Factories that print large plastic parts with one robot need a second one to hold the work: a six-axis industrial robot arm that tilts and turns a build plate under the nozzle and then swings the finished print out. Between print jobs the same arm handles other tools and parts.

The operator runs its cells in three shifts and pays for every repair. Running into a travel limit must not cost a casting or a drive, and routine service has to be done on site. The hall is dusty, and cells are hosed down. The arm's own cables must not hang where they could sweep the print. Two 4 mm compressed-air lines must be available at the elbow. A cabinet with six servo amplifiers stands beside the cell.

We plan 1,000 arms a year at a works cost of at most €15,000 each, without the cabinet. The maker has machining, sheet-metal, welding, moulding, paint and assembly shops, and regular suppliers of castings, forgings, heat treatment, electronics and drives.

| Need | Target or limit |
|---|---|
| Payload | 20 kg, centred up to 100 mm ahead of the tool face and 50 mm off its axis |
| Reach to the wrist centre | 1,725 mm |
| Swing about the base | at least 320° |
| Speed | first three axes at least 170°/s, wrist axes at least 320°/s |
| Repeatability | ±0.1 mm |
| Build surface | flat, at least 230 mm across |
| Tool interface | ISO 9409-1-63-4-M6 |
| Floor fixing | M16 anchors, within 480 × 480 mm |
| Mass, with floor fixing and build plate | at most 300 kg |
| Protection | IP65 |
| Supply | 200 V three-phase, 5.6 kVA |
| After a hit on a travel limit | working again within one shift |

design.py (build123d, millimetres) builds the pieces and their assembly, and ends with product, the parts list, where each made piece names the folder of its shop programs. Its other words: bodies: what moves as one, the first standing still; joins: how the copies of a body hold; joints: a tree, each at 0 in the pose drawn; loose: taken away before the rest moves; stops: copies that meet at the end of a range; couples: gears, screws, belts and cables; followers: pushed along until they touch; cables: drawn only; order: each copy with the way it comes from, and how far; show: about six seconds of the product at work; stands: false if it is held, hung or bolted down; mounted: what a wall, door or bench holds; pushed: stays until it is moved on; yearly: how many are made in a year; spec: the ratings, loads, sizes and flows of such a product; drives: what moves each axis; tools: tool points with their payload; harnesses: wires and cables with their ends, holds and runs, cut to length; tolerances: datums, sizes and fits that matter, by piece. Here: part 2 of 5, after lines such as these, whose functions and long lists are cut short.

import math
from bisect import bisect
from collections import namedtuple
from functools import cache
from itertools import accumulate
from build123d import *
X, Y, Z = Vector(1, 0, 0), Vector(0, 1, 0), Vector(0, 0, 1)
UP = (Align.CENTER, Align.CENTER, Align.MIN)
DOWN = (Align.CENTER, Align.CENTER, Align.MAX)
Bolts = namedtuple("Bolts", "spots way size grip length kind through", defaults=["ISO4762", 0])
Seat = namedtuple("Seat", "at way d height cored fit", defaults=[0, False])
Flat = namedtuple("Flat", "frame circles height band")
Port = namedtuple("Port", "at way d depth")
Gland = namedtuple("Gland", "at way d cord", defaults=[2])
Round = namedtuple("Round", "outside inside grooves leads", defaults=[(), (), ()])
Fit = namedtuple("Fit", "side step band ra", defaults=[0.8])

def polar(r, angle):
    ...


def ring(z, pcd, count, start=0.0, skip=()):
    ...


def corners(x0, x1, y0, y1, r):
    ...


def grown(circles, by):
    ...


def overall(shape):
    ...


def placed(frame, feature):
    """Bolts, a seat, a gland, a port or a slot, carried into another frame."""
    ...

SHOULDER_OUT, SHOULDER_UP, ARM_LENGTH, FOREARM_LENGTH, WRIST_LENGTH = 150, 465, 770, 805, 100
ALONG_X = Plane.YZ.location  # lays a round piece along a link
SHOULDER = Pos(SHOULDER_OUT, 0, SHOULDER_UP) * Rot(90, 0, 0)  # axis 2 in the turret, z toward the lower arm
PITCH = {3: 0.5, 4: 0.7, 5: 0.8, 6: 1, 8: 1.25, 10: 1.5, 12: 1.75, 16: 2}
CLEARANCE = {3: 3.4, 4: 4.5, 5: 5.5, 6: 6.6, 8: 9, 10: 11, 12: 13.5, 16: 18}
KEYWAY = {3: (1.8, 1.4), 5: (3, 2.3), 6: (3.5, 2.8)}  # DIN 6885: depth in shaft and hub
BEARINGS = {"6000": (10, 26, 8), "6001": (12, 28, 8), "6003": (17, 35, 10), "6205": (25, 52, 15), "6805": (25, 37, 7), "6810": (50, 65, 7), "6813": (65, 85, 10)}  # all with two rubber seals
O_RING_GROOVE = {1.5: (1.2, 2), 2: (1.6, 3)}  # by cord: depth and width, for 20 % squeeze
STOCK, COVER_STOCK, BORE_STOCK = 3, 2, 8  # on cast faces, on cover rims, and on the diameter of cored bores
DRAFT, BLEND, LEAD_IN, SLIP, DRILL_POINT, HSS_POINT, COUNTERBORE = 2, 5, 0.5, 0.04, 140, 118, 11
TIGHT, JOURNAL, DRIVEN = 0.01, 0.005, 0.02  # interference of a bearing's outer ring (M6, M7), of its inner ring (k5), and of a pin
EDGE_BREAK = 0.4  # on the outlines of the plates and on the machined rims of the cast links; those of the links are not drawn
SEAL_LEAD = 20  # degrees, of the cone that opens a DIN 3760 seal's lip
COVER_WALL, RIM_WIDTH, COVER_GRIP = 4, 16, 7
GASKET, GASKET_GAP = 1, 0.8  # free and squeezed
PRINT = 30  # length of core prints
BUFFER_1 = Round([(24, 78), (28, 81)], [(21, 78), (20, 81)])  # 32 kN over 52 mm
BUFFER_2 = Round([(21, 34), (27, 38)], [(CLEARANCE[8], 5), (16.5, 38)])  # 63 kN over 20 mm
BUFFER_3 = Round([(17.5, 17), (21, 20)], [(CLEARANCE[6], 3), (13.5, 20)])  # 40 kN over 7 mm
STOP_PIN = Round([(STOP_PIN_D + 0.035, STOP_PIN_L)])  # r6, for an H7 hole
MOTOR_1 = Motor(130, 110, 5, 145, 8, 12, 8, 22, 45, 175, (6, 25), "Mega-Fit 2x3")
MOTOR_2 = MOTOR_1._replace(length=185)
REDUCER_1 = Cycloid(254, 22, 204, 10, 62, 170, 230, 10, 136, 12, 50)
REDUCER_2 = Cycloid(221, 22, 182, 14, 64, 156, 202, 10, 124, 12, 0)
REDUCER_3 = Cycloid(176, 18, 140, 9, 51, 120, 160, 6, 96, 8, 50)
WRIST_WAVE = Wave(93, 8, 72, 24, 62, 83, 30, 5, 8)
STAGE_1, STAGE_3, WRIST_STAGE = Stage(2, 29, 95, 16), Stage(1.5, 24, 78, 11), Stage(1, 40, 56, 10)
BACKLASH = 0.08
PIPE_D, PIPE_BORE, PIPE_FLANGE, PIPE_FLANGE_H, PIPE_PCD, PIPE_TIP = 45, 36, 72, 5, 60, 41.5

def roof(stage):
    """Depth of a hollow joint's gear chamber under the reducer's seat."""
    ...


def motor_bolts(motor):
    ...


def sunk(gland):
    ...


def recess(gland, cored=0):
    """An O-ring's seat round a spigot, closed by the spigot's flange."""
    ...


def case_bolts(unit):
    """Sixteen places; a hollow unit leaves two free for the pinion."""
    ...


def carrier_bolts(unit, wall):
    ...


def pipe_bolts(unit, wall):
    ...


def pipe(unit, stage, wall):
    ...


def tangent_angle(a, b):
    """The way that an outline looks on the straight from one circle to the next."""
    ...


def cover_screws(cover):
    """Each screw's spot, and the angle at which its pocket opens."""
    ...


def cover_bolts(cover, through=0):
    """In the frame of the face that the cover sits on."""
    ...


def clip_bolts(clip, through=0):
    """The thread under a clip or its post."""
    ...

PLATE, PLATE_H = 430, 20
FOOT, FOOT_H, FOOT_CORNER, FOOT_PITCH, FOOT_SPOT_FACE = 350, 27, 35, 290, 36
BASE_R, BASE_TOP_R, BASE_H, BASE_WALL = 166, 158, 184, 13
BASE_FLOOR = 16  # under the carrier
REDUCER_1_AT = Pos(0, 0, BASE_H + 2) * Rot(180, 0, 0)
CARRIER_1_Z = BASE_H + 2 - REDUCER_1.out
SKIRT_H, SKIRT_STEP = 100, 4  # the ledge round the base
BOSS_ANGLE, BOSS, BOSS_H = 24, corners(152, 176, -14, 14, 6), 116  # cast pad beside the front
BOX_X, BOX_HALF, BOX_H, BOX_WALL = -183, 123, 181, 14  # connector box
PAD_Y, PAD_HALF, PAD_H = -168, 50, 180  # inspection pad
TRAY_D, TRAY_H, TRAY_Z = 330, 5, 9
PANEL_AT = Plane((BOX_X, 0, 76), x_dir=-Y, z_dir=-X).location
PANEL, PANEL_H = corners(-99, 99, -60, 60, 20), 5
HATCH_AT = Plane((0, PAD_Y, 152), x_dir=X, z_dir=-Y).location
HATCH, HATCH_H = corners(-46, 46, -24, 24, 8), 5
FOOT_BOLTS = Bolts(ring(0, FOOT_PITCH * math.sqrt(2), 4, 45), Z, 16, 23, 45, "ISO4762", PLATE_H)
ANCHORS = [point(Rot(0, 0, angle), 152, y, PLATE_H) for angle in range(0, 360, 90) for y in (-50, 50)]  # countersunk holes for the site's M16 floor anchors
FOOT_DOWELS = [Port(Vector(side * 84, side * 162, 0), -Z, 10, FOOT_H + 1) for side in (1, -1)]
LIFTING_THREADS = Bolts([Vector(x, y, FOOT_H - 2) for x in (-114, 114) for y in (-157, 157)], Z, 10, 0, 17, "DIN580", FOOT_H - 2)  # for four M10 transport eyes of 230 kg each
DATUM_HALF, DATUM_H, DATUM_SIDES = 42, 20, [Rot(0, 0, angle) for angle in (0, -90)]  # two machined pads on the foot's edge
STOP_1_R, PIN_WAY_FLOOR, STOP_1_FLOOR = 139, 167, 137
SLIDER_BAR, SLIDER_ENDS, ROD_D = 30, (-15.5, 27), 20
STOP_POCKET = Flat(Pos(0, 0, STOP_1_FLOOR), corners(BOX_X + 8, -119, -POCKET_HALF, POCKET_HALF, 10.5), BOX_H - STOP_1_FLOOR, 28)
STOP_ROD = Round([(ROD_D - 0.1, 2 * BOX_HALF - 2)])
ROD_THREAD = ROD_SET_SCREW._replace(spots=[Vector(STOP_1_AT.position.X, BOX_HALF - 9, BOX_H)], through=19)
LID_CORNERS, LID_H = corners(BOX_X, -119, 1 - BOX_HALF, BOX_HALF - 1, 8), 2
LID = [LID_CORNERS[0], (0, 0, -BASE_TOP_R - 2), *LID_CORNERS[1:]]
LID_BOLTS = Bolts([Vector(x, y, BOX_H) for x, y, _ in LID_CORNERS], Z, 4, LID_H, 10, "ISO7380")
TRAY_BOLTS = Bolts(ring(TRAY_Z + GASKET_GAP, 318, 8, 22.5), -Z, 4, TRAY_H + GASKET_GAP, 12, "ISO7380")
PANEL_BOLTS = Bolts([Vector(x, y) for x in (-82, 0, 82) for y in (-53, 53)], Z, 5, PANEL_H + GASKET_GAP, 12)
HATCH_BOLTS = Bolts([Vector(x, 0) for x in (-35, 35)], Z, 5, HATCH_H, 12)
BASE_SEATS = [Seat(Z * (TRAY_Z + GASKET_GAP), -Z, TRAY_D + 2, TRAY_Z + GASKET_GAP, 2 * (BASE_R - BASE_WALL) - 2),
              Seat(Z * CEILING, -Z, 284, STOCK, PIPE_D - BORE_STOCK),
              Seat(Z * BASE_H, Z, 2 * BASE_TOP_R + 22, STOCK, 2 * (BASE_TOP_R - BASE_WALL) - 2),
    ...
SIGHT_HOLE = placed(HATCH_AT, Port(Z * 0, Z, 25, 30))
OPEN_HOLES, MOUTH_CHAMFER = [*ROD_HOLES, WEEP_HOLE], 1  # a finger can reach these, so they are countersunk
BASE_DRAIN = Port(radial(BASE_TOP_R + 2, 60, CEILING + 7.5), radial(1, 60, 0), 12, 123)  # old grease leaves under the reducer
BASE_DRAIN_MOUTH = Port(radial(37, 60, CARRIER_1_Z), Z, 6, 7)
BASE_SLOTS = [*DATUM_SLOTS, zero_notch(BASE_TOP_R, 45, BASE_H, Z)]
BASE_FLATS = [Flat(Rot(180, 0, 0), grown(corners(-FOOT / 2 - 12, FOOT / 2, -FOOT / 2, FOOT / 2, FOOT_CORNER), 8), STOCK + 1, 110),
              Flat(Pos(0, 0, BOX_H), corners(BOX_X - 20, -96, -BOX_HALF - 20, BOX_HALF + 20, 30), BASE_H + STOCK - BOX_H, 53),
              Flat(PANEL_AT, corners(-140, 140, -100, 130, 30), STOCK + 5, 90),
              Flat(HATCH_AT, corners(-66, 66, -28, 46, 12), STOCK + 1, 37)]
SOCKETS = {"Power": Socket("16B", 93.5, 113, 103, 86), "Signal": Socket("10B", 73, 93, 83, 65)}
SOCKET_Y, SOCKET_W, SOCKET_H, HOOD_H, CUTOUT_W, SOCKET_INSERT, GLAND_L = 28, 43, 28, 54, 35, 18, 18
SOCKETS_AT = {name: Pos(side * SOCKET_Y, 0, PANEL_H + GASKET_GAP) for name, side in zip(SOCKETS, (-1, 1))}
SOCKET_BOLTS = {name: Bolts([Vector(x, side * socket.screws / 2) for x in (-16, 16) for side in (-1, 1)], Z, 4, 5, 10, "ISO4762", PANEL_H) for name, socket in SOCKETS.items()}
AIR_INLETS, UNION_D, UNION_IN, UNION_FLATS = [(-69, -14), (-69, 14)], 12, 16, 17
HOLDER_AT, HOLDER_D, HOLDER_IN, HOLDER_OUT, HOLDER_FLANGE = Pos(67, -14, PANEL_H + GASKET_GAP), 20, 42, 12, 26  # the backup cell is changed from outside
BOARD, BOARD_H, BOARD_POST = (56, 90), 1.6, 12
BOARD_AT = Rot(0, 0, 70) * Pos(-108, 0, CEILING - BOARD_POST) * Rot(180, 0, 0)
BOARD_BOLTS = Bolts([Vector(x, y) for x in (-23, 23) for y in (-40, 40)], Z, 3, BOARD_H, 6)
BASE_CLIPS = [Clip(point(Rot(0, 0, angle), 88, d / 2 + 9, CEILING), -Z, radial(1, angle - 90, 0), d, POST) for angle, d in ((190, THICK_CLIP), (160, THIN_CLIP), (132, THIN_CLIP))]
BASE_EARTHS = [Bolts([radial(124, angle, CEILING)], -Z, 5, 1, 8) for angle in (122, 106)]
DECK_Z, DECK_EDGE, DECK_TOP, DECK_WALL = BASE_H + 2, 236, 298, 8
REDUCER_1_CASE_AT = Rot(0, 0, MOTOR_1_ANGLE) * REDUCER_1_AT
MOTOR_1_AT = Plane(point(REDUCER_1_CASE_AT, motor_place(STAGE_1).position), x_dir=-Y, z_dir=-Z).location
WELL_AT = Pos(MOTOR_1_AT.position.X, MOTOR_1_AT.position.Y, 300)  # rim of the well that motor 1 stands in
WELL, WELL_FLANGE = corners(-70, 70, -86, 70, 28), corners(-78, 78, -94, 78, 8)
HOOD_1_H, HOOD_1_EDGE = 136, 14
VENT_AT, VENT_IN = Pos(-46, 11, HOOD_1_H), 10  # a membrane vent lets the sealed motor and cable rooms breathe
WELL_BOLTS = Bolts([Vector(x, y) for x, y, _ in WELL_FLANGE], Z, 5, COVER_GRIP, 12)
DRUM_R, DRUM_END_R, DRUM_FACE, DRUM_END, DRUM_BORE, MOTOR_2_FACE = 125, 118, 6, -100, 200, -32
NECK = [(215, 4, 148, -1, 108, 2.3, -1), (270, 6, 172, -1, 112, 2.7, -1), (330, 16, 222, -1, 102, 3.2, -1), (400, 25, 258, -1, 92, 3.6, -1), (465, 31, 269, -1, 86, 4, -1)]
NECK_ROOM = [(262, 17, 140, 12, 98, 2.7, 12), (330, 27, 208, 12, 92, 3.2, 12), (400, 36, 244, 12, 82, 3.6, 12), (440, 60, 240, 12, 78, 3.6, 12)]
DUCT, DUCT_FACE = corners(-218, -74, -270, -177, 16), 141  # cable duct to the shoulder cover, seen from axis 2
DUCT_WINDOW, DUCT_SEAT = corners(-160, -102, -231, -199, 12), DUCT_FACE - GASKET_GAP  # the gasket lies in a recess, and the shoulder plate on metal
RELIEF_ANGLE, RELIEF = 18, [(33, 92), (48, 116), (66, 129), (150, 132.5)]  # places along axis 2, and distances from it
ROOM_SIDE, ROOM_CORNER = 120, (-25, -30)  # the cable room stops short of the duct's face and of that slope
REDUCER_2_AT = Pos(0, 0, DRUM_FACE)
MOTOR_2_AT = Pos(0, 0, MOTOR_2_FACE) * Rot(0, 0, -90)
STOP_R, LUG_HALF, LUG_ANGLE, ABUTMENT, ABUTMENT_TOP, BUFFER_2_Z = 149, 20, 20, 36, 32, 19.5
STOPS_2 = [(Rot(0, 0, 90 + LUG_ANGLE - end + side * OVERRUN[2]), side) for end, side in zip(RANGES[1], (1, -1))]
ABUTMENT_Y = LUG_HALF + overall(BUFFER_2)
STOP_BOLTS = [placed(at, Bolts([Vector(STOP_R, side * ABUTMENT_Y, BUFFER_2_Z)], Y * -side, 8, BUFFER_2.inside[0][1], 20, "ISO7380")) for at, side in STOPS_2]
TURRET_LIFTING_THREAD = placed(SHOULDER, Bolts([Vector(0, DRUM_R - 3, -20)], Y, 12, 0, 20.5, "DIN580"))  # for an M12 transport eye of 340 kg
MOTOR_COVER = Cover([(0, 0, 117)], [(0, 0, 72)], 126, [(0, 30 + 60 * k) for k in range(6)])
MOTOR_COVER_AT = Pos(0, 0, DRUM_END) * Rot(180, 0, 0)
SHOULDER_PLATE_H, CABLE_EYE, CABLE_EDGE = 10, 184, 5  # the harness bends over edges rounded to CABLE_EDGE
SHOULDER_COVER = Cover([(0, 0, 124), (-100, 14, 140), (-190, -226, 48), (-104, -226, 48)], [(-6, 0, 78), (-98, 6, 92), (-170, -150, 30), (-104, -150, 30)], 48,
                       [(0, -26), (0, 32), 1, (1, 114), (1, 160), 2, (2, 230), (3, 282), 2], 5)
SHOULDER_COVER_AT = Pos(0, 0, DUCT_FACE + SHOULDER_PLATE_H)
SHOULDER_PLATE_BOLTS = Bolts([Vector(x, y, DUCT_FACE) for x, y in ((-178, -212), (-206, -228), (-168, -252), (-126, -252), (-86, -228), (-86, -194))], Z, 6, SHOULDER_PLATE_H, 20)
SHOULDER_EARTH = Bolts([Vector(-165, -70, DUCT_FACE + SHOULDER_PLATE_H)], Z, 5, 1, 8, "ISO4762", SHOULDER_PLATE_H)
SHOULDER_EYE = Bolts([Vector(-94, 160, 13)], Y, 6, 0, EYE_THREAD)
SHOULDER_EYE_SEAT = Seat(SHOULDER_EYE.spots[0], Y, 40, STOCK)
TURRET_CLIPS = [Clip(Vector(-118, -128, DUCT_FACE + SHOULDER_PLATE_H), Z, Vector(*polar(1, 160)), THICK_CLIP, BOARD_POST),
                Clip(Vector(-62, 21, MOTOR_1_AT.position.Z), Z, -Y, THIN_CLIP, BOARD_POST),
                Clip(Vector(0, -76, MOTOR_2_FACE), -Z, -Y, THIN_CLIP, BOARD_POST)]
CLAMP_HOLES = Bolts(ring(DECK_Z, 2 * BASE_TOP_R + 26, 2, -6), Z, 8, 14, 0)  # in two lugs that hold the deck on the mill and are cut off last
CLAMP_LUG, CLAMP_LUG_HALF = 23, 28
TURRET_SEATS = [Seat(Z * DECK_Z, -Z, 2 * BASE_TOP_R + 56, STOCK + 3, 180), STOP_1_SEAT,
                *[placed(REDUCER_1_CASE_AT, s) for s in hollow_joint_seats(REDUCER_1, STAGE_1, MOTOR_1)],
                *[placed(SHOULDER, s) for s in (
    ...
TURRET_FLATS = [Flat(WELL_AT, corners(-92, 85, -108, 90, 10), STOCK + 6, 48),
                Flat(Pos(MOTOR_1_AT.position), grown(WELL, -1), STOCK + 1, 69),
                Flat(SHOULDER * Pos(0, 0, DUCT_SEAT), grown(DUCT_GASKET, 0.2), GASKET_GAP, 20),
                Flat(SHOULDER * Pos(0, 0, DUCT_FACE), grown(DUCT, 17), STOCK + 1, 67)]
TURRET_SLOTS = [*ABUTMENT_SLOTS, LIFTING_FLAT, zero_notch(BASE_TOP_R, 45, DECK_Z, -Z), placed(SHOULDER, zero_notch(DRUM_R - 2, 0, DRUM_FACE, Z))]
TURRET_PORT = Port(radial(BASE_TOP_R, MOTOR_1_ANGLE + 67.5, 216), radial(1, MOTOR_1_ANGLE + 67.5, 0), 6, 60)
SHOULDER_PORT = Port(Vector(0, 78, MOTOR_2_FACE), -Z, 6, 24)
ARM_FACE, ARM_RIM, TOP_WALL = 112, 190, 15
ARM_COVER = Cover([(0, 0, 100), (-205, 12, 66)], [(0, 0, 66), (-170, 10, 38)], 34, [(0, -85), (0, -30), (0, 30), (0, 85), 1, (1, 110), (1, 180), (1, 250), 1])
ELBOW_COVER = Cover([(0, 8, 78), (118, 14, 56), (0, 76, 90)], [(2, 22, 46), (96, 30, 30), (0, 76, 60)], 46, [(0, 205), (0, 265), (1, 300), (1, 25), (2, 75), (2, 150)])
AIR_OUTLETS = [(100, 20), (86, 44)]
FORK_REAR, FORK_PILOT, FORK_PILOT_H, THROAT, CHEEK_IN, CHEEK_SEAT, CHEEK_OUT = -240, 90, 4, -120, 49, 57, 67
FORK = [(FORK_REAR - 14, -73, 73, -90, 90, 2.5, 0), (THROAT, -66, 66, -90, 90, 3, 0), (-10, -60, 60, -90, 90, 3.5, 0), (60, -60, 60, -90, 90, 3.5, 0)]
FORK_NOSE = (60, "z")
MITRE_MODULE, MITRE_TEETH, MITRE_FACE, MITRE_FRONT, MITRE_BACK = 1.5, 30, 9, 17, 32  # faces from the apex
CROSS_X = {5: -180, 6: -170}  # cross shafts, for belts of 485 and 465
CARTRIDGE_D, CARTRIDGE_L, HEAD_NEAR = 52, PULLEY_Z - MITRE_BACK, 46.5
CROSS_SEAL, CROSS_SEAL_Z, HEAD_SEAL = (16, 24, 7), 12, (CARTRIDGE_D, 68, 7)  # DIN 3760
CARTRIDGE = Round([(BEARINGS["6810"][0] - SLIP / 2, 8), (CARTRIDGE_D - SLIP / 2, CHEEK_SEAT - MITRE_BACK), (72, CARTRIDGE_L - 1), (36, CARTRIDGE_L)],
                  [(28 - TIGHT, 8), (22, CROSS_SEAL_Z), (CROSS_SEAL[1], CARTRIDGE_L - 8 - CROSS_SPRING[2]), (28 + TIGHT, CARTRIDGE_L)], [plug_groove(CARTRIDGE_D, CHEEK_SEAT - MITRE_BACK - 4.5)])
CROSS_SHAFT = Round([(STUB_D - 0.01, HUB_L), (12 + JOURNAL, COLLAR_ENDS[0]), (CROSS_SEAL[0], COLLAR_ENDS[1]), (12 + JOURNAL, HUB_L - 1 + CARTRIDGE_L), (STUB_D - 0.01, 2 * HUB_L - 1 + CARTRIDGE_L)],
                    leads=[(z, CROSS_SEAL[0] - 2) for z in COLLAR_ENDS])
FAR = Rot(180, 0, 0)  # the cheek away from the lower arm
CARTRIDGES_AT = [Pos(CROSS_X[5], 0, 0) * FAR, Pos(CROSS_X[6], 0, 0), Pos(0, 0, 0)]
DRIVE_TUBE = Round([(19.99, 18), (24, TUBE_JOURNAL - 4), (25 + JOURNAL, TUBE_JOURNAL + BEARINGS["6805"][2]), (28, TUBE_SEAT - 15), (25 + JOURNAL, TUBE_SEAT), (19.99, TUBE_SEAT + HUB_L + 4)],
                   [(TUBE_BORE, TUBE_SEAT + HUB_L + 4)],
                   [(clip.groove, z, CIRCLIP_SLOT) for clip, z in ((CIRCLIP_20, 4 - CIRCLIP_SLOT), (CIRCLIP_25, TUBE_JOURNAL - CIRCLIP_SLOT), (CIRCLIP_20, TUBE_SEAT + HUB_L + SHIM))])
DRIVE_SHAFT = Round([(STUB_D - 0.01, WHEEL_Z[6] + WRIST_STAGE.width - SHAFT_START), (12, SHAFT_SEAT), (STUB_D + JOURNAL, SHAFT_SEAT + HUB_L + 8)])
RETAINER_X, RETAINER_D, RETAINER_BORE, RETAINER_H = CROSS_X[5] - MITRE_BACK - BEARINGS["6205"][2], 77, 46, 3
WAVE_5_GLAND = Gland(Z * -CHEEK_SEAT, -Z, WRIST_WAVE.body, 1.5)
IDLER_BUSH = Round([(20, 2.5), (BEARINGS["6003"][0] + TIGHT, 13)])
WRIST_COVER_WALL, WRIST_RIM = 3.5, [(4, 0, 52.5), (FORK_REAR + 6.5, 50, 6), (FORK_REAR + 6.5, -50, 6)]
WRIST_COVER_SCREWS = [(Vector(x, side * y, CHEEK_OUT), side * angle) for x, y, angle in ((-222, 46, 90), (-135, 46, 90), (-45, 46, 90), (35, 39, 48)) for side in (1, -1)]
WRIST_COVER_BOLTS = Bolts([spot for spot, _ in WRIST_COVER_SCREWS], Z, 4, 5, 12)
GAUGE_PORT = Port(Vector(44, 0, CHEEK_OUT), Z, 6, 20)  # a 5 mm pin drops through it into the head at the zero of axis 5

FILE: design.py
FORK_SEATS = [Seat(X * (FORK_REAR - FORK_PILOT_H), -X, 180, STOCK + 3, 40),
              Seat(X * RETAINER_X, -X, RETAINER_D + 2, RETAINER_X - FORK_REAR + FORK_PILOT_H, 40),
              Seat(X * (CROSS_X[5] - MITRE_BACK), -X, BEARINGS["6205"][1], BEARINGS["6205"][2], 40, True),
              Seat(X * (CROSS_X[5] - MITRE_BACK + 8), -X, 48, 8, 40),
              Seat(X * (CROSS_X[6] + MITRE_BACK + 8), -X, BEARINGS["6000"][1], 11, 0, True),
              *[placed(at, s) for at in CARTRIDGES_AT for s in (Seat(Z * CHEEK_SEAT, Z, 74, CHEEK_OUT - CHEEK_SEAT), Seat(Z * 34, Z, CARTRIDGE_D, CHEEK_SEAT - 34, 0, True))],
              Seat(Z * -CHEEK_SEAT, -Z, WRIST_WAVE.flange + 2, CHEEK_OUT - CHEEK_SEAT),
              recess(WAVE_5_GLAND),
              Seat(Z * (1 - CHEEK_IN), -Z, WRIST_WAVE.body, CHEEK_SEAT - sunk(WAVE_5_GLAND) - CHEEK_IN + 1, 0, True)]
FORK_RELIEF = Port(X * (CROSS_X[6] + MITRE_BACK + 8), -X, 20, 1)  # clears the inner ring of the shaft's bearing
FORK_FLATS = [Flat(side * Pos(0, 0, CHEEK_OUT), [(0, 0, 70), (FORK_REAR, 0, 70)], STOCK + 3, 70) for side in (Pos(), FAR)]

# ---------------------------------------------------------------- wrist head, flange and build plate
HEAD_R, HEAD_WALL = 41, 5
HEAD_SEAT = WRIST_WAVE.out - CHEEK_SEAT
FLANGE_H = 15
WAVE_6_X = WRIST_LENGTH - FLANGE_H - WRIST_WAVE.out
HEAD_FRONT = WAVE_6_X - WRIST_WAVE.flange_h
HEAD_BOLTS = Bolts(ring(HEAD_SEAT, WRIST_WAVE.out_pcd, WRIST_WAVE.count, 22.5), Z, WRIST_WAVE.bolt, HEAD_WALL, 12)
WAVE_6_BOLTS = placed(ALONG_X, Bolts(ring(HEAD_FRONT, WRIST_WAVE.case_pcd, WRIST_WAVE.count, 22.5), Z, 4, WRIST_WAVE.flange_h, 16))
WAVE_6_SPIGOT = 50
HEAD_GLANDS = [Gland(Z * HEAD_SEAT, -Z, WAVE_6_SPIGOT), Gland(X * HEAD_FRONT, X, WAVE_6_SPIGOT)]
HEAD_SEAL_Z = HEAD_NEAR - HEAD_SEAL[2]
HEAD_SEATS = [Seat(Z * HEAD_NEAR, Z, 2 * HEAD_R + 2, STOCK + 1, 50), Seat(Z * HEAD_SEAL_Z, Z, HEAD_SEAL[1], HEAD_SEAL[2], 50, True),
              Seat(Z * MITRE_BACK, Z, BEARINGS["6810"][1] - TIGHT, HEAD_SEAL_Z - MITRE_BACK, 50, True),
              Seat(Z * (HEAD_SEAT + HEAD_WALL), Z, 61, MITRE_BACK - HEAD_SEAT - HEAD_WALL),
              Seat(Z * (HEAD_SEAT - 3), -Z, 2 * HEAD_R + 1, 12), Seat(Z * HEAD_SEAT, -Z, WRIST_WAVE.output, 3, 0, True),
              Seat(X * HEAD_FRONT, X, 102, STOCK + 2, 42), recess(HEAD_GLANDS[1], 42), Seat(X * 14, X, WAVE_6_SPIGOT, HEAD_FRONT - sunk(HEAD_GLANDS[1]) - 14, 42, True)]
HEAD_PORTS = [Port(way * HEAD_R, way, 6, 12) for way in (-X, Vector(*polar(1, 105)))]
HEAD_MARKS = [Port(Vector(GAUGE_PORT.at.X, 0, 47), Z, 5, 4), Port(Vector(GAUGE_PORT.at.X, 47, 0), Y, 3, 3)]  # the second lines up with the flange's at the zero of axis 6
FLANGE_D, FLANGE_PCD, FLANGE_RECESS = 80, 63, 40  # ISO 9409-1-63-4-M6
TOOL_FLANGE = Round([(FLANGE_D, FLANGE_H + 3)], [(WRIST_WAVE.output, 3), (16, 8), (FLANGE_RECESS, FLANGE_H + 3)])
FLANGE_BOLTS = Bolts(ring(3, WRIST_WAVE.out_pcd, WRIST_WAVE.count, 22.5), Z, WRIST_WAVE.bolt, 5, 12, "DIN7984")  # low heads leave the standard's 6 mm of the recess free for a tool's spigot
FLANGE_MARK = Port(Vector(FLANGE_D / 2, 0, 6), X, 3, 3)
ADAPTER_H, BUILD_PLATE_D, BUILD_PLATE_H, COUNTERSINK = 22, 262, 8, 13.5
ADAPTER = Round([(FLANGE_RECESS - SLIP, 4), (FLANGE_D, 4 + ADAPTER_H)])
ADAPTER_BOLTS = Bolts(ring(0, FLANGE_PCD, 4, 45), Z, 6, 12, 20)
TOOL_DOWEL = Port(X * FLANGE_PCD / 2, Z, 6, 6.2)  # its pin is pressed into the plate adapter, and comes off with it
BUILD_PLATE_BOLTS = Bolts(ring(ADAPTER_H, 40, 4), Z, 6, BUILD_PLATE_H, 20, "ISO10642")
SHELL = [(0, 0, 0, 70, 90), (120, -4, 0, 100, 116), (240, 0, 0, 122, 132), (350, 20, 0, 116, 126)]  # the print: height, middle, half axes

# ---------------------------------------------------------------- fits of the turned pieces
# A seat that isn't H or h is drawn near the middle of its band, and held evenly about that size.
FITS = {
    "Bearing cartridge": (CARTRIDGE, [Fit("inside", 0, "JS6"), Fit("inside", 3, "JS6"),  # 28 M6 and 28 G6, ground in one holding
                                      Fit("inside", 2, "H8", 1.6), Fit("outside", 0, "js6"), Fit("outside", 1, "js6")]),  # seal bore, 50 g6 and 52 g6
    "Cross shaft": (CROSS_SHAFT, [Fit("outside", 1, "js5"), Fit("outside", 3, "js5"), Fit("outside", 0, "js6"), Fit("outside", 4, "js6"),  # 12 k5 and 10 g6
                                  Fit("outside", 2, "h8", 0.4)]),  # the seal's land, hardened and plunge-ground without lead
    "Axis 5 drive tube": (DRIVE_TUBE, [Fit("outside", 2, "js5"), Fit("outside", 4, "js5"), Fit("outside", 0, "js6"), Fit("outside", 5, "js6")]),  # 25 k5 and 20 g6
    "Axis 6 drive shaft": (DRIVE_SHAFT, [Fit("outside", 0, "js6"), Fit("outside", 2, "js5")]),  # 10 g6 and 10 k5
    "Tool flange": (TOOL_FLANGE, [Fit("inside", 0, "H7"), Fit("inside", 2, "H7"), Fit("outside", 0, "h8")]),
    "Plate adapter": (ADAPTER, [Fit("outside", 0, "js8", 1.6)]),  # 40 f8
    "Idler eccentric": (IDLER_BUSH, [Fit("outside", 1, "js6")]),  # 17 m6
    "Stop pin": (STOP_PIN, [Fit("outside", 0, "js6")]),  # 20 r6
    "Axis 1 stop rod": (STOP_ROD, [Fit("outside", 0, "h8")]),
}


# ---------------------------------------------------------------- sculpted bodies
def section(x, y0, y1, z0, z1, n, mid, slope, side):
    """The outline across X at x: y0 to y1 wide at height mid, z0 to z1 high. n: 2 an ellipse, 3 full, 6 nearly square; (above, below) if they differ. Both halves lean in from mid by slope, the draft."""
    y, half, edges = (y0 + y1) / 2, (y1 - y0) / 2, []
    for high, power in zip((z1 - mid, z0 - mid), n if isinstance(n, tuple) else (n, n)):
        if abs(high) < 1e-6:
            edges.append(Edge.make_line((x, y1, mid), (x, y0, mid)))
            continue
        lean = min(slope * abs(high), 0.6 * half)
        turns = [k * math.pi / 400 for k in range(401)]
        rise = [abs(math.sin(t)) ** (2 / power) if 0 < k < 400 else 0 for k, t in enumerate(turns)]
        fine = [Vector(x, y + (half - lean * r) * math.copysign(abs(math.cos(t)) ** (2 / power), math.cos(t)), mid + high * r) for t, r in zip(turns, rise)]
        run = [0, *accumulate((b - a).length for a, b in zip(fine, fine[1:]))]
        spots = [(bisect(run, s := run[-1] * k / 12) - 1, s) for k in range(1, 12)]
        points = [fine[0], *(fine[i] + (fine[i + 1] - fine[i]) * ((s - run[i]) / (run[i + 1] - run[i])) for i, s in spots), fine[-1]]
        ways = [Vector(0, -lean, way * high).normalized() * (run[-1] / 12) for way in (1, -1)]
        edges.append(Edge.make_spline(points, ways, parameters=list(range(13)), scale=False))
    return Wire([edges[side < 0], Edge.make_line((x, y0, mid), (x, y1, mid))] if side else edges)


def rounded(s, depth, how):
    """Rows that close the end s over depth: a "dome", a barrel about "y" or "z" (which narrows at its tip, for draft), or "flat" with an edge of that radius."""
    x, y0, y1, z0, z1, n, mid = s
    y, out = (y0 + y1) / 2, []
    for f in (0.12, 0.2, 0.3, 0.4, 0.5, 0.6, 0.7, 0.8, 0.87, 0.93, 0.97, 0.99, 1):
        fy, fz = {"dome": (f, f), "y": (1, f), "z": (f, 1 - (1 - f) ** 4 * 1.3), "flat": (1, 1)}[how]
        edge = abs(depth) * (1 - f) * (how == "flat")
        out.append((x + depth * (1 - math.sqrt(1 - f * f)), y + (y0 - y) * fy + edge, y + (y1 - y) * fy - edge, mid + (z0 - mid) * fz + edge, mid + (z1 - mid) * fz - edge, n, mid))
    return out


def even(rows):
    """Rows at even steps, on curves that pass through the given ones and never overshoot them: a loft through uneven sections bulges."""
    flat = [(*r[:5], *(r[5] if isinstance(r[5], tuple) else (r[5], r[5])), r[6]) for r in rows]
    steps = [math.hypot(b[0] - a[0], max(abs(v - u) for u, v in zip(a[1:5], b[1:5]))) for a, b in zip(flat, flat[1:])]
    rates = [[(v - u) / h for u, v in zip(a, b)] for a, b, h in zip(flat, flat[1:], steps)]
    slopes = [rates[0], *([2 * p * q / (p + q) if p * q > 0 else 0 for p, q in zip(a, b)] for a, b in zip(rates, rates[1:])), rates[-1]]
    out, count = [], min(max(round(sum(steps) / 15), 20), 40)
    for i in range(count):
        s, k = i * sum(steps) / (count - 1), 0
        while k < len(steps) - 1 and s > steps[k]:
            s, k = s - steps[k], k + 1
        t, h = s / steps[k], steps[k]
        r = [(1 + 2 * t) * (1 - t) ** 2 * a + t * (1 - t) ** 2 * h * p + t * t * (3 - 2 * t) * b + t * t * (t - 1) * h * q for a, b, p, q in zip(flat[k], flat[k + 1], slopes[k], slopes[k + 1])]
        out.append((*r[:5], (r[5], r[6]), r[7]))
    return out


def laid(rows, wall, start, end, past):
    rows = [(*r[:5], r[5] if len(r) > 5 else 2.5, r[6] if len(r) > 6 else (r[3] + r[4]) / 2) for r in rows]
    if wall:
        slope = lambda k, i: (rows[min(k + 1, len(rows) - 1)][i] - rows[max(k - 1, 0)][i]) / (rows[min(k + 1, len(rows) - 1)][0] - rows[max(k - 1, 0)][0])
        rows = [(r[0], *(r[i] + wall * math.hypot(1, slope(k, i)) * (1 if i % 2 else -1) for i in range(1, 5)), *r[5:]) for k, r in enumerate(rows)]
    for way, how in ((1, start), (-1, end)):
        first, rest = (rows[0], rows[1:]) if way > 0 else (rows[-1], rows[-2::-1])
        first = (first[0] + way * (wall if how else -past * bool(wall)), *first[1:])
        rows = ((rounded(first, way * max(how[0] - wall, 1), how[1]) if how else [first]) + rest)[::way]
    return even(rows)


def body(rows, wall=0.0, start=None, end=None, side=0, past=1.0, draft=1.5, at=Plane.XY):
    """A smooth solid along X through rows (x, y0, y1, z0, z1, n, mid); n and mid may be left off; mid = z0 (a flat bottom) is for solid bodies with square or dome ends only.
    start, end: (depth, "dome", "y", "z" or "flat") closes that end inside the first or last x, round or with an edge radius, and the next row lies further in than depth; None cuts it square and leaves it open.
    With wall: the room inside, which runs past an open end. side: 1 or -1 gives only what lies above or below mid; a room then reaches 1 past it, so that a half shell is the one less the other. at: where X, Y and Z lie."""
    rows = [(*r[:6], r[6] - side * bool(wall)) for r in laid(rows, wall, start, end, past)]
    near = [(rows[max(k - 1, 0)], rows[min(k + 1, len(rows) - 1)]) for k in range(len(rows))]
    steep = [min(math.hypot(1, max(abs(b[1] - a[1]), abs(b[2] - a[2])) / (b[0] - a[0])), 4) for a, b in near]
    return Solid.make_loft([at * section(*r, math.tan(math.radians(draft)) * s, side) for r, s in zip(rows, steep)])


def hull(circles, z=0.0):
    """The outline round circles that are listed anticlockwise: arcs and tangents. A circle of negative radius presses it in from outside."""
    if len(circles) == 1:
        return Wire.make_circle(circles[0][2], Plane((*circles[0][:2], z)))
    normals = [tangent_angle(a, b) for a, b in zip(circles, [*circles[1:], circles[0]])]

    def on(k, angle):
        x, y, r = circles[k % len(circles)]
        return Vector(x, y, z) + Vector(*polar(r, angle))

    edges = []
    for k, end in enumerate(normals):
        start = normals[k - 1]
        sweep = (end - start) % math.copysign(360, circles[k][2])
        edges += [Edge.make_three_point_arc(on(k, start), on(k, start + sweep / 2), on(k, end)), Edge.make_line(on(k, end), on(k + 1, end))]
    return Wire(edges)


def slab(circles, z0, z1, draft=0.0):
    """An outline drawn from z0 to z1, narrowing by its draft."""
    if not draft:
        return Solid.extrude(Face(hull(circles, z0)), Z * (z1 - z0))
    return Solid.make_loft([hull(circles, z0), hull(grown(circles, -abs(z1 - z0) * math.tan(math.radians(draft))), z1)], ruled=True)


def dome(rim, crown, z0, z1):
    """A cushion that rises steeply from its rim and rolls over into its flat crown."""
    wires = []
    for k in range(7):
        t = k / 6
        inward, rise = 0.24 * t * (1 - t) + t * t, 1.7 * t * (1 - t) + t * t
        wires.append(hull([[a + (b - a) * inward for a, b in zip(p, q)] for p, q in zip(rim, crown)], z0 + (z1 - z0) * rise))
    return Solid.make_loft(wires)


def spun(*profile):
    """A solid of revolution about z through points (r, z)."""
    return Solid.revolve(Face(Wire.make_polygon([(r, 0, z) for r, z in profile])), 360, Axis.Z)


def ridge(at, way, pull, draft=DRAFT, size=400):
    """All that lies beyond a cast face along the pull: the face falls away by its draft on both sides of the parting."""
    side, fall = way.cross(pull) * size, way * size * math.tan(math.radians(draft))
    points = [at, at + pull * size - fall, at + (pull + way) * size, at + (way - pull) * size, at - pull * size - fall]
    return Solid.extrude(Face(Wire.make_polygon([p - side for p in points])), side * 2)


def scallop(spot, angle, r, z0, z1):
    """A cast pocket for a screw head that opens outward and upward."""
    out = Vector(*polar(30, angle))
    return slab([(spot.X, spot.Y, r), (spot.X + out.X, spot.Y + out.Y, r + 8)], z0, z1, -DRAFT)


# ---------------------------------------------------------------- machined features, cut from the part being built
def facing(at, way):
    return Plane(at, z_dir=way).location


def thread_depths(bolts):
    """Depth of the thread and of the drilled hole under it."""
    pitch = PITCH[bolts.size]
    thread = bolts.through + 2 * pitch if bolts.through else bolts.length - bolts.grip + 2 * pitch
    return thread, thread + 2 * pitch


def drill(spots, way, d, depth, angle=DRILL_POINT):
    tip = d / 2 / math.tan(math.radians(angle / 2))
    add([facing(p, way) * spun((0, 1), (d / 2, 1), (d / 2, -depth), (0, -depth - tip)) for p in spots], mode=Mode.SUBTRACT)


def tap(*joints):
    holes = []
    for bolts in joints:
        thread, depth = thread_depths(bolts)
        r, core = bolts.size / 2, (bolts.size - PITCH[bolts.size]) / 2
        hole = spun((0, 0.5), (r, 0.5), (r, -thread), (core, -thread), (core, -depth), (0, -depth - core / math.tan(math.radians(DRILL_POINT / 2))))
        holes += [facing(p, bolts.way) * hole for p in bolts.spots]
    add(holes, mode=Mode.SUBTRACT)


def clear(*joints):
    for bolts in joints:
        with Locations(*[facing(p - bolts.way, bolts.way) for p in bolts.spots]):
            Cylinder(CLEARANCE[bolts.size] / 2, bolts.grip + 2, align=UP, mode=Mode.SUBTRACT)


def counterbore(bolts, height, d=COUNTERBORE):
    with Locations(*[facing(p + bolts.way * bolts.grip, bolts.way) for p in bolts.spots]):
        Cylinder(d / 2, height, align=UP, mode=Mode.SUBTRACT)


def bore(*seats):
    for seat in seats:
        r, h = seat.d / 2, seat.height
        mouth = [(r, h - LEAD_IN), (r + LEAD_IN, h)] if seat.fit else [(r, h)]
        add(facing(seat.at, seat.way) * spun((0, 0), (r, 0), *mouth, (0, h)), mode=Mode.SUBTRACT)


def groove(*glands):
    for gland in glands:
        r, (depth, width) = (gland.d + gland.cord) / 2, O_RING_GROOVE[gland.cord]
        add(facing(gland.at, gland.way) * spun((r - width / 2, -depth), (r + width / 2, -depth), (r + width / 2, 1), (r - width / 2, 1)), mode=Mode.SUBTRACT)


def skim(*flats):
    for flat in flats:
        add(flat.frame * slab(flat.circles, 0, flat.height), mode=Mode.SUBTRACT)


def slot(*slots):
    for cut in slots:
        ends = [(x, 0, cut.d / 2) for x in (0, (cut.end - cut.start).length)]
        add(Plane(cut.start, x_dir=cut.end - cut.start, z_dir=cut.way).location * slab(ends, 0, cut.height), mode=Mode.SUBTRACT)


def break_outline(plate, *ways):
    """Chamfers the outline of a plate's faces that look those ways."""
    chamfer([edge for way in ways for edge in plate.faces().sort_by(Axis((0, 0, 0), way))[-1].outer_wire().edges()], EDGE_BREAK)


def port_thread(port):
    return Bolts([port.at], port.way, port.d, 0, port.d)


def grease_way(*ports):
    for port in ports:
        drill([port.at], port.way, port.d - PITCH[port.d], port.depth, HSS_POINT)
        with Locations(facing(port.at + port.way, port.way)):
            Cylinder(port.d / 2, thread_depths(port_thread(port))[0] + 1, align=DOWN, mode=Mode.SUBTRACT)


def contour(steps, inside=False, edge=LEAD_IN, leads=()):
    """Points (r, z) along turned steps, with a chamfer or a seal's cone on every outer corner."""
    sense, points, z0, cones = -1 if inside else 1, [], 0, dict(leads)
    for k, (d, z1) in enumerate(steps):
        for z, j, way in ((z0, k - 1, 1), (z1, k + 1, -1)):
            drop = sense * (d - steps[j][0]) / 2 if 0 <= j < len(steps) else 2 * edge
            deep = long = min(edge, 0.6 * drop)
            if drop > 0 and z in cones:
                deep = (d - cones[z]) / 2
                long = deep / math.tan(math.radians(SEAL_LEAD))
            points += [(d / 2 - sense * deep, z), (d / 2, z + way * long)][::way] if deep > 0.1 else [(d / 2, z)]
        z0 = z1
    return points


def turn(shape, edge=LEAD_IN):
    inner = contour(shape.inside, True, edge) if shape.inside else [(0, 0), (0, overall(shape))]
    add(spun(*contour(shape.outside, leads=shape.leads), *inner[::-1]))
    for d, z, width in shape.grooves:
        add(spun((d / 2, z), (d, z), (d, z + width), (d / 2, z + width)), mode=Mode.SUBTRACT)


def keyseat(d, key, *places):
    """Key seats along a shaft, on its +x side."""
    width, length = key
    for z in places:
        ends = [(0, side * (length - width) / 2, width / 2) for side in (1, -1)]
        add(Pos(d / 2 - KEYWAY[width][0], 0, z) * ALONG_X * slab(ends, 0, width), mode=Mode.SUBTRACT)


def keyway(d, width, z0, z1):
    with Locations((0, 0, z0)):
        Box(d / 2 + KEYWAY[width][1], width, z1 - z0, align=(Align.MIN, Align.CENTER, Align.MIN), mode=Mode.SUBTRACT)


def flank(module, teeth):
    """Radius and half angle of a 20 degree involute tooth, from root to tip."""
    pitch_r = module * teeth / 2
    base, root = pitch_r * math.cos(math.radians(20)), pitch_r - 1.25 * module

    def involute(r):
        angle = math.acos(min(base / r, 1))
        return math.tan(angle) - angle

    half = (math.pi * module - BACKLASH * 2) / 4 / pitch_r + involute(pitch_r)
    return [(r, math.degrees(half - involute(r))) for r in (root + 2.25 * module * k / 4 for k in range(5))]


def toothed(module, teeth, z0, z1):
    """A spur gear's body, with a tooth on +x."""
    side, edges, step = flank(module, teeth), [], 360 / teeth
    for k in range(teeth):
        rising = [Vector(*polar(r, k * step - a), z0) for r, a in side]
        falling = [Vector(*polar(r, k * step + a), z0) for r, a in side[::-1]]
        following = Vector(*polar(side[0][0], (k + 1) * step - side[0][1]), z0)
        edges += [Edge.make_three_point_arc(*rising[::2]), Edge.make_line(rising[-1], falling[0]), Edge.make_three_point_arc(*falling[::2]), Edge.make_line(falling[-1], following)]
    return Solid.extrude(Face(Wire(edges)), Z * (z1 - z0))


def hob(module, teeth, z0, z1):
    add(Solid.make_cylinder(module * teeth, z1 - z0 + 2, Plane.XY.offset(z0 - 1)).cut(toothed(module, teeth, z0 - 2, z1 + 2)), mode=Mode.SUBTRACT)


# ---------------------------------------------------------------- floor plate and base
def make_floor_plate():
    with BuildPart() as plate:
        with BuildSketch():
            RectangleRounded(PLATE, PLATE, 4)
            with Locations(*FOOT_BOLTS.spots):
                Circle(FOOT_BOLTS.size / 2, mode=Mode.SUBTRACT)
            with Locations(*[dowel.at for dowel in FOOT_DOWELS]):
                Circle(FOOT_DOWELS[0].d / 2, mode=Mode.SUBTRACT)
        extrude(amount=PLATE_H)
        break_outline(plate, Z)
        with Locations(*ANCHORS):
            CounterSinkHole(CLEARANCE[16] / 2, CLEARANCE[16], counter_sink_angle=90)
    return plate.part


@cache
def base_outside():
    top, cup, skirt = BASE_H + STOCK, BASE_TOP_R - BASE_WALL, BASE_R - 1.5
    with BuildPart() as base:
        with BuildSketch(Plane.XY.offset(-STOCK)):
            RectangleRounded(FOOT, FOOT, FOOT_CORNER)
        extrude(amount=FOOT_H + STOCK, taper=DRAFT)
        fillet(base.edges().group_by(Axis.Z)[-1], 3)
        add(spun((0, 0), (BASE_R + 4, 0), (BASE_R + 4, FOOT_H), (BASE_R, FOOT_H + 4), (skirt, SKIRT_H), (skirt - SKIRT_STEP, SKIRT_H + 2), (BASE_TOP_R, top),
                 (cup, top), (cup - 2, CARRIER_1_Z + 8), (cup - 6, CARRIER_1_Z + 4), (0, CARRIER_1_Z + 4)))
        with BuildPart(mode=Mode.PRIVATE) as box:
            add(slab(corners(BOX_X - STOCK - 2.8, -80, -BOX_HALF - 3, BOX_HALF + 3, 12), -STOCK, top, 1.2))
            add(slab(corners(-PAD_HALF - 3, PAD_HALF + 3, PAD_Y - 6, -140, 7), FOOT_H - 6, PAD_H, 1.2))
            with Locations((0, 0, CARRIER_1_Z)):
                Cylinder(cup + 4, BASE_H, align=UP, mode=Mode.SUBTRACT)
        add(box.part)
        add([side * slab(corners(FOOT / 2 - 12, FOOT / 2 + STOCK + 1, -DATUM_HALF, DATUM_HALF, 2), -STOCK, DATUM_H, DRAFT) for side in DATUM_SIDES])
        add(Rot(0, 0, BOSS_ANGLE) * slab(BOSS, FOOT_H - 6, BOSS_H, DRAFT))
        add(slab(grown(STOP_POCKET.circles, -2), CARRIER_1_Z, STOP_1_FLOOR + STOCK, DRAFT))  # the floor that keeps the slider upright
        add(slab(grown(STOP_POCKET.circles, -2.5), top + 1, STOP_1_FLOOR + STOCK, DRAFT), mode=Mode.SUBTRACT)
    return base.part


@cache
def base_core():
    room, ceiling, stem = BASE_R - BASE_WALL, CARRIER_1_Z - BASE_FLOOR - STOCK, (PIPE_D - BORE_STOCK) / 2
    with BuildPart() as core:
        add(spun((0, -PRINT), (room - 2, -PRINT), (room, -STOCK), (room - 3, ceiling - 8), (room - 11, ceiling), (stem + 1, ceiling), (stem, CARRIER_1_Z + PRINT), (0, CARRIER_1_Z + PRINT)))
        add(PANEL_AT * slab(corners(-83, 83, -44, 44, 10), -70, STOCK + 6))
        add(PANEL_AT * slab(corners(BOX_WALL - BOX_HALF, BOX_HALF - BOX_WALL, -44, 44, 10), -70, -BOX_WALL))
        with BuildPart(mode=Mode.PRIVATE) as tail:
            add(slab(corners(BOX_X - PRINT - 10, BOX_X + 6, -92, 92, 8), -STOCK, CARRIER_1_Z, DRAFT))
            add(base_outside(), mode=Mode.SUBTRACT)
        add(tail.part)
    return core.part


BASE_TAPPED = [placed(PANEL_AT, PANEL_BOLTS), placed(HATCH_AT, HATCH_BOLTS), placed(BOARD_AT * Pos(0, 0, -BOARD_POST), BOARD_BOLTS), *map(clip_bolts, BASE_CLIPS), *BASE_EARTHS,
               LID_BOLTS, ROD_THREAD, LIFTING_THREADS, TRAY_BOLTS, placed(REDUCER_1_AT, pipe_bolts(REDUCER_1, BASE_FLOOR))]
BASE_CLEARED = [FOOT_BOLTS, placed(REDUCER_1_AT, carrier_bolts(REDUCER_1, BASE_FLOOR))]


def make_base():
    with BuildPart() as base:
        add(base_outside())
        add(base_core(), mode=Mode.SUBTRACT)
        skim(*BASE_FLATS, STOP_POCKET)
        bore(*BASE_SEATS)
        tap(*BASE_TAPPED)
        clear(*BASE_CLEARED)
        counterbore(FOOT_BOLTS, FOOT_H - FOOT_BOLTS.grip, FOOT_SPOT_FACE)
        slot(*BASE_SLOTS)
        grease_way(BASE_DRAIN)
        for hole in (*FOOT_DOWELS, *OPEN_HOLES, SIGHT_HOLE, BASE_DRAIN_MOUTH):
            drill([hole.at], hole.way, hole.d, hole.depth)
        for hole in OPEN_HOLES:
            drill([hole.at], hole.way, hole.d + 2 * MOUTH_CHAMFER, 0, 90)
    return base.part


def make_axis_1_stop_slider():
    with BuildPart() as slider:
        with Locations(X * SLIDER_ENDS[0]):
            Box(SLIDER_ENDS[1] - SLIDER_ENDS[0], SLIDER_BAR, SLIDER_BAR, align=(Align.MIN, Align.CENTER, Align.CENTER))  # bright square bar
        Hole(ROD_D / 2)
    return slider.part


def make_axis_1_stop_rod():
    with BuildPart() as rod:
        turn(STOP_ROD)
    return rod.part


def make_axis_1_stop_lid():
    with BuildPart() as lid:
        add(slab(LID, BOX_H, BOX_H + LID_H))
        clear(LID_BOLTS)
    return lid.part


def stop_buffer(shape):
    with BuildPart() as buffer:
        turn(shape, 0)
    return buffer.part


def make_axis_1_stop_buffer():
    return stop_buffer(BUFFER_1)


def make_axis_2_stop_buffer():
    return stop_buffer(BUFFER_2)


def make_axis_3_stop_buffer():
    return stop_buffer(BUFFER_3)


def make_base_tray():
    with BuildPart() as tray:
        with Locations((0, 0, TRAY_Z)):
            Cylinder(TRAY_D / 2, TRAY_H, align=DOWN)
        clear(TRAY_BOLTS)
    return tray.part


PANEL_TAPPED = [placed(SOCKETS_AT[name], SOCKET_BOLTS[name]) for name in SOCKETS]

def make_connector_panel():
    with BuildPart() as panel:
        with BuildSketch(Plane.XY.offset(GASKET_GAP)):
            add(Face(hull(PANEL)))
            for name, socket in SOCKETS.items():
                with Locations((SOCKETS_AT[name].position.X, 0)):
                    RectangleRounded(CUTOUT_W, socket.cutout, 2, mode=Mode.SUBTRACT)
            with Locations((HOLDER_AT.position.X, HOLDER_AT.position.Y)):
                Circle(HOLDER_D / 2 + 0.25, mode=Mode.SUBTRACT)
            with Locations(*AIR_INLETS):
                Circle(UNION_D / 2 + 0.25, mode=Mode.SUBTRACT)
        extrude(amount=PANEL_H)
        clear(PANEL_BOLTS)
        tap(*PANEL_TAPPED)
    return panel.part


def make_inspection_hatch():
    with BuildPart() as hatch:
        add(slab(HATCH, 0, HATCH_H))
        clear(HATCH_BOLTS)
    return hatch.part


PIPE_1, PIPE_3, PIPE_FLARE = pipe(REDUCER_1, STAGE_1, BASE_FLOOR), pipe(REDUCER_3, STAGE_3, TOP_WALL), 2.5
PIPE_HOLES = Bolts(ring(PIPE_FLANGE_H, PIPE_PCD, 3), -Z, 4, PIPE_FLANGE_H, 12)


def cable_pipe(shape):
    with BuildPart() as tube:
        turn(shape, 0)
        fillet(tube.edges().filter_by(GeomType.CIRCLE).group_by(SortBy.RADIUS)[0], PIPE_FLARE)
        clear(PIPE_HOLES)
    return tube.part


def make_axis_1_cable_pipe():
    return cable_pipe(PIPE_1)


def make_axis_3_cable_pipe():
    return cable_pipe(PIPE_3)


# ---------------------------------------------------------------- turret
NECK_PLANE = Plane((0, 0, 0), x_dir=Z, z_dir=Y)


def gear_chamber_core(stage, mouth):
    """The cored gear chamber and pipe way of a hollow joint, seen from its reducer."""
    r, stem, top = (stage.module * (stage.wheel + 2) + 5 - BORE_STOCK) / 2, (PIPE_D - 3) / 2, STOCK - roof(stage)
    return spun((0, mouth), (r + 0.5, mouth - 4), (r, top), (stem, top), (stem, top - 40), (0, top - 40))


def arm_relief(wall=0):
    """The room that the lower arm sweeps at the rear end of its travel."""
    points = [(0, -depth - wall, z - wall / 2) for z, depth in RELIEF]
    outline = Wire.make_polygon([*points, (0, 0, points[-1][2]), (0, 0, points[0][2])])
    return SHOULDER * Rot(0, 0, RELIEF_ANGLE) * Solid.extrude(Face(outline), X * -400)


@cache
def turret_outside():
    low = DECK_Z - 3 * STOCK
    with BuildPart() as turret:
        with BuildSketch(Plane.XZ):  # deck
            with BuildLine():
                Polyline((0, DECK_TOP), (0, low), (BASE_TOP_R, low), (BASE_TOP_R, DECK_EDGE))
                Bezier((BASE_TOP_R, DECK_EDGE), (BASE_TOP_R, DECK_TOP - 10), (60, DECK_TOP - 3))
                Line((60, DECK_TOP - 3), (0, DECK_TOP))
            make_face()
        revolve(axis=Axis.Z)
        split(bisect_by=Plane.XZ.offset(DUCT_FACE + STOCK), keep=Keep.BOTTOM)  # flat under the shoulder plate
        add(body(NECK, at=NECK_PLANE))
        lugs = corners(-BASE_TOP_R - CLAMP_LUG, BASE_TOP_R + CLAMP_LUG, DECK_Z - STOCK, DECK_Z + CLAMP_HOLES.grip, 3)
        add([Rot(90, 0, 0) * slab(lugs, 0, end, DRAFT) for end in (CLAMP_LUG_HALF, -CLAMP_LUG_HALF)])
        add(SHOULDER * spun((0, DRUM_FACE + STOCK), (DRUM_R - 1, DRUM_FACE + STOCK), (DRUM_R, 0), (DRUM_END_R, DRUM_END - STOCK), (0, DRUM_END - STOCK)))
        add(SHOULDER * slab(grown(DUCT, 3), 0, DUCT_FACE + STOCK, 1.2))
        add(arm_relief(), mode=Mode.SUBTRACT)
        for at, side in STOPS_2:
            abutment = corners(STOP_R - 20, STOP_R + 21, *sorted((side * (ABUTMENT_Y - STOCK), side * (ABUTMENT_Y + ABUTMENT))), 4)
            add([SHOULDER * at * slab(abutment, 0, end, DRAFT) for end in (ABUTMENT_TOP, -ABUTMENT_TOP)])
            web = corners(DRUM_R - 40, STOP_R + 20, *sorted((side * LUG_HALF, side * (ABUTMENT_Y + ABUTMENT - 1))), 8)
            add([SHOULDER * at * slab(web, 0, end, DRAFT) for end in (DRUM_FACE - 2, 1 - ABUTMENT_TOP)])
        with BuildPart(mode=Mode.PRIVATE) as pedestal:  # round the well of motor 1
            x, y, z = WELL_AT.position
            rim = [(x + 78, 0, 6), (x + 70, y + 70, 11), (x - 70, y + 70, 11), (x - 78, 0, 6)]
            foot = [(x + 70, 0, 5), (x + 50, y + 22, 22), (x - 22, y + 22, 22), (x - 60, 0, 5)]
            add(Solid.make_loft([hull(foot, low), hull(rim, DECK_EDGE - 6), hull(rim, z + 12)], ruled=True))
            add(ridge(Vector(x, 0, z + STOCK + 5), Z, Y), mode=Mode.SUBTRACT)
        add(pedestal.part)
        add(ridge(Z * (DECK_Z - STOCK - 2.5), -Z, Y, 1.2), mode=Mode.SUBTRACT)
    return turret.part


@cache
def turret_core():
    floor, inner = MOTOR_1_AT.position.Z + STOCK, BASE_TOP_R - 2 * DECK_WALL
    with BuildPart() as core:
        with BuildSketch(Plane.XZ):  # cable room under the deck
            with BuildLine():
                Polyline((60, DECK_TOP - DECK_WALL - 3), (0, DECK_TOP - DECK_WALL), (0, floor - 6), (21, floor - 6), (28, floor - 2), (38, floor), (inner, floor))  # flared over the pipe
                Bezier((inner, floor), (inner - 2, DECK_TOP - DECK_WALL - 10), (60, DECK_TOP - DECK_WALL - 3))
            make_face()
        revolve(axis=Axis.Z)
        split(bisect_by=Plane.XZ.offset(ROOM_SIDE), keep=Keep.BOTTOM)
        add(slab(corners(-BASE_R, ROOM_CORNER[0], -BASE_R, ROOM_CORNER[1], 15), DECK_Z, DECK_TOP), mode=Mode.SUBTRACT)
        add(SHOULDER * Solid.make_loft([hull([(x, y + 22, r) for x, y, r in DUCT_WINDOW], 45), hull(DUCT_WINDOW, 112)], ruled=True))  # ramp down to the duct
        add(arm_relief(DECK_WALL), mode=Mode.SUBTRACT)
        add(WELL_AT * slab(WELL, floor - WELL_AT.position.Z, 12))
        add(body(NECK_ROOM, at=NECK_PLANE).cut(SHOULDER * Solid.make_cylinder(DRUM_R - 10, 60, Plane.XY.offset(MOTOR_2_FACE - STOCK))))
        add(SHOULDER * slab(DUCT_WINDOW, 112, DUCT_FACE + PRINT, 1.2))
        pad, pocket, r = MOTOR_2_FACE - STOCK, DRUM_FACE - REDUCER_2.pilot_h - 1 + STOCK, (REDUCER_2.body - BORE_STOCK) / 2
        add(SHOULDER * spun((0, DRUM_END - PRINT), (DRUM_BORE / 2 - 2, DRUM_END - PRINT), (DRUM_BORE / 2, DRUM_END), (DRUM_BORE / 2 + 2, DRUM_END + 20), (DRUM_BORE / 2 + 10, DRUM_END + 28),
                            (DRUM_BORE / 2 + 12, pad), (28, pad), (28, pocket), (r, pocket), (r + 1, DRUM_FACE), (r - 1, PRINT), (0, PRINT)))
        add(REDUCER_1_CASE_AT * gear_chamber_core(STAGE_1, PRINT))
        with BuildPart(mode=Mode.PRIVATE) as tail:  # print over the well, carried to the parting
            x, y, z = WELL_AT.position
            add(Rot(90, 0, 0) * slab(corners(x - 77, x + 77, z - 10, z + PRINT, 6), 0, -y - 74, 1.2))
            add(turret_outside(), mode=Mode.SUBTRACT)
        add(tail.part)
    return core.part


SHOULDER_COVER_BOLTS = cover_bolts(SHOULDER_COVER, through=SHOULDER_PLATE_H)
TURRET_TAPPED = [placed(REDUCER_1_CASE_AT, case_bolts(REDUCER_1)), placed(MOTOR_1_AT, motor_bolts(MOTOR_1)), placed(WELL_AT, WELL_BOLTS), clip_bolts(TURRET_CLIPS[1]), TURRET_LIFTING_THREAD,
                 *[placed(SHOULDER, bolts) for bolts in (placed(REDUCER_2_AT, case_bolts(REDUCER_2)), placed(MOTOR_2_AT, motor_bolts(MOTOR_2)), SHOULDER_PLATE_BOLTS,
                                                         placed(MOTOR_COVER_AT, cover_bolts(MOTOR_COVER)), clip_bolts(TURRET_CLIPS[2]))]]


def make_turret():
    with BuildPart() as turret:
        add(turret_outside())
        add(turret_core(), mode=Mode.SUBTRACT)
        skim(*TURRET_FLATS)
        bore(*TURRET_SEATS)
        slot(*TURRET_SLOTS)
        tap(*TURRET_TAPPED, *[placed(SHOULDER, bolts) for bolts in STOP_BOLTS])
        grease_way(TURRET_PORT, placed(SHOULDER, SHOULDER_PORT))
        with Locations((0, 0, DECK_Z + CLAMP_HOLES.grip + 1)), PolarLocations(BASE_TOP_R + 0.5, 2):  # the lugs come off
            Box(CLAMP_LUG, 2 * CLAMP_LUG_HALF + 2, 2 * CLAMP_HOLES.grip, align=(Align.MIN, Align.CENTER, Align.MAX), mode=Mode.SUBTRACT)
    return turret.part


SHOULDER_PLATE_TAPPED = [placed(SHOULDER_COVER_AT, SHOULDER_COVER_BOLTS), clip_bolts(TURRET_CLIPS[0], SHOULDER_PLATE_H), SHOULDER_EARTH]


def make_shoulder_plate():
    with BuildPart() as plate:
        with BuildSketch(Plane.XY.offset(DUCT_FACE)):
            add(Face(hull(SHOULDER_COVER.rim)))
            add(Face(hull(DUCT_WINDOW)), mode=Mode.SUBTRACT)
            Circle(CABLE_EYE / 2, mode=Mode.SUBTRACT)
        extrude(amount=SHOULDER_PLATE_H)
        fillet([edge for opening in plate.faces().sort_by(Axis.Z)[-1].inner_wires() for edge in opening.edges()], CABLE_EDGE)
        break_outline(plate, Z, -Z)
        clear(SHOULDER_PLATE_BOLTS)
        tap(*SHOULDER_PLATE_TAPPED)
    return plate.part


# ---------------------------------------------------------------- covers and gaskets, with z = 0 on the face that they sit on, but the wrist cover in the fork's frame
def cover_shapes(cover):
    """A domed cover as cast: its outside, with a scallop for each screw, and the room under it."""
    screws = cover_screws(cover)
    with BuildPart() as outside:
        add(dome(cover.rim, cover.crown, GASKET_GAP - COVER_STOCK, cover.height))
        add([scallop(spot, angle, 5.5, COVER_GRIP, cover.height + 1) for spot, angle in screws], mode=Mode.SUBTRACT)
    with BuildPart() as room:
        add(dome(grown(cover.rim, -cover.wall), grown(cover.crown, -cover.wall / 2), -COVER_STOCK, cover.height - cover.wall))
        for spot, angle in screws:
            out = spot + Vector(*polar(30, angle))
            add(slab([(spot.X, spot.Y, 5.5 + cover.wall), (out.X, out.Y, 13.5 + cover.wall)], -COVER_STOCK - 1, cover.height, -DRAFT), mode=Mode.SUBTRACT)
    return outside.part, room.part


def finished_cover(shapes, bolts):
    """Hollows the cover being built, faces its rim and drills it."""
    add(shapes[0])
    add(shapes[1], mode=Mode.SUBTRACT)
    split(bisect_by=Plane.XY.offset(bolts.spots[0].Z + GASKET_GAP), keep=Keep.TOP)
    clear(bolts)


def shoulder_cover_shapes():
    outside, room = cover_shapes(SHOULDER_COVER)
    x, y, z = SHOULDER_EYE.spots[0]
    with BuildPart() as lugged:
        add(outside)
        add(slab(corners(x - 12, x + 12, y - 26, y + 2.5, 4), GASKET_GAP - COVER_STOCK, z + 11, DRAFT))
    with BuildPart() as hollow:
        add(room)
        add(slab(corners(x - 7, x + 7, y - 20, y + 10, 5), -COVER_STOCK - 1, SHOULDER_COVER.height, -DRAFT), mode=Mode.SUBTRACT)
    return lugged.part, hollow.part


def make_shoulder_cover():
    shapes = shoulder_cover_shapes()
    with BuildPart() as cover:
        finished_cover(shapes, SHOULDER_COVER_BOLTS)
        bore(SHOULDER_EYE_SEAT)
        tap(SHOULDER_EYE)
    return cover.part


def make_motor_2_cover():
    shapes = cover_shapes(MOTOR_COVER)
    with BuildPart() as cover:
        finished_cover(shapes, cover_bolts(MOTOR_COVER))
    return cover.part


def make_arm_cover():
    shapes = cover_shapes(ARM_COVER)
    with BuildPart() as cover:
        finished_cover(shapes, cover_bolts(ARM_COVER))
    return cover.part


def make_elbow_cover():
    shapes = cover_shapes(ELBOW_COVER)
    with BuildPart() as cover:
        finished_cover(shapes, cover_bolts(ELBOW_COVER))
        with Locations(*[(x, y, ELBOW_COVER.height) for x, y in AIR_OUTLETS]):
            Hole(UNION_D / 2 + 0.25, 2 * COVER_WALL)
    return cover.part


def motor_1_cover_shapes():
    low = GASKET_GAP - COVER_STOCK
    with BuildPart() as outside:
        extrude(Face(hull(grown(WELL, COVER_WALL), low)), HOOD_1_H - low, taper=1.5)
        fillet(outside.edges().group_by(Axis.Z)[-1], HOOD_1_EDGE)
        extrude(Face(hull(WELL_FLANGE, low)), COVER_GRIP - low, taper=DRAFT)
    with BuildPart() as room:
        extrude(Face(hull(WELL, -COVER_STOCK)), HOOD_1_H - COVER_WALL + COVER_STOCK, taper=1.5)
        fillet(room.edges().group_by(Axis.Z)[-1], HOOD_1_EDGE - COVER_WALL)
    return outside.part, room.part


def make_motor_1_cover():
    shapes = motor_1_cover_shapes()
    with BuildPart() as cover:
        finished_cover(shapes, WELL_BOLTS)
        with Locations(VENT_AT):
            Hole(UNION_D / 2 + 0.25, 2 * COVER_WALL)
    return cover.part


@cache
def wrist_cover_shapes():
    screws, low = WRIST_COVER_SCREWS, CHEEK_OUT + GASKET_GAP - COVER_STOCK
    with BuildPart() as outside:
        add(body(FORK, end=FORK_NOSE, draft=0))
        split(bisect_by=Plane.XY.offset(low), keep=Keep.TOP)
        add(ridge(Vector(FORK_REAR + 0.8, 0, low - 2), -X, Z), mode=Mode.SUBTRACT)
        add([slab([(spot.X, spot.Y, 4.2)], low, CHEEK_OUT + WRIST_COVER_BOLTS.grip + 1, DRAFT) for spot, _ in screws[-2:]])  # lugs on the nose
        add([scallop(spot, angle, 4.5, CHEEK_OUT + WRIST_COVER_BOLTS.grip, 95) for spot, angle in screws], mode=Mode.SUBTRACT)
    with BuildPart() as room:
        add(body(FORK, WRIST_COVER_WALL, end=FORK_NOSE, draft=0))
        split(bisect_by=Plane.XY.offset(low - 1), keep=Keep.TOP)
        add(ridge(Vector(FORK_REAR + 0.8 + COVER_WALL, 0, low - 2), -X, Z), mode=Mode.SUBTRACT)
        add([scallop(spot, angle, 4.5 + WRIST_COVER_WALL, low - 2, 95) for spot, angle in screws], mode=Mode.SUBTRACT)
    return outside.part, room.part


@cache
def make_wrist_cover():
    shapes = wrist_cover_shapes()
    with BuildPart() as cover:
        finished_cover(shapes, WRIST_COVER_BOLTS)
    return cover.part
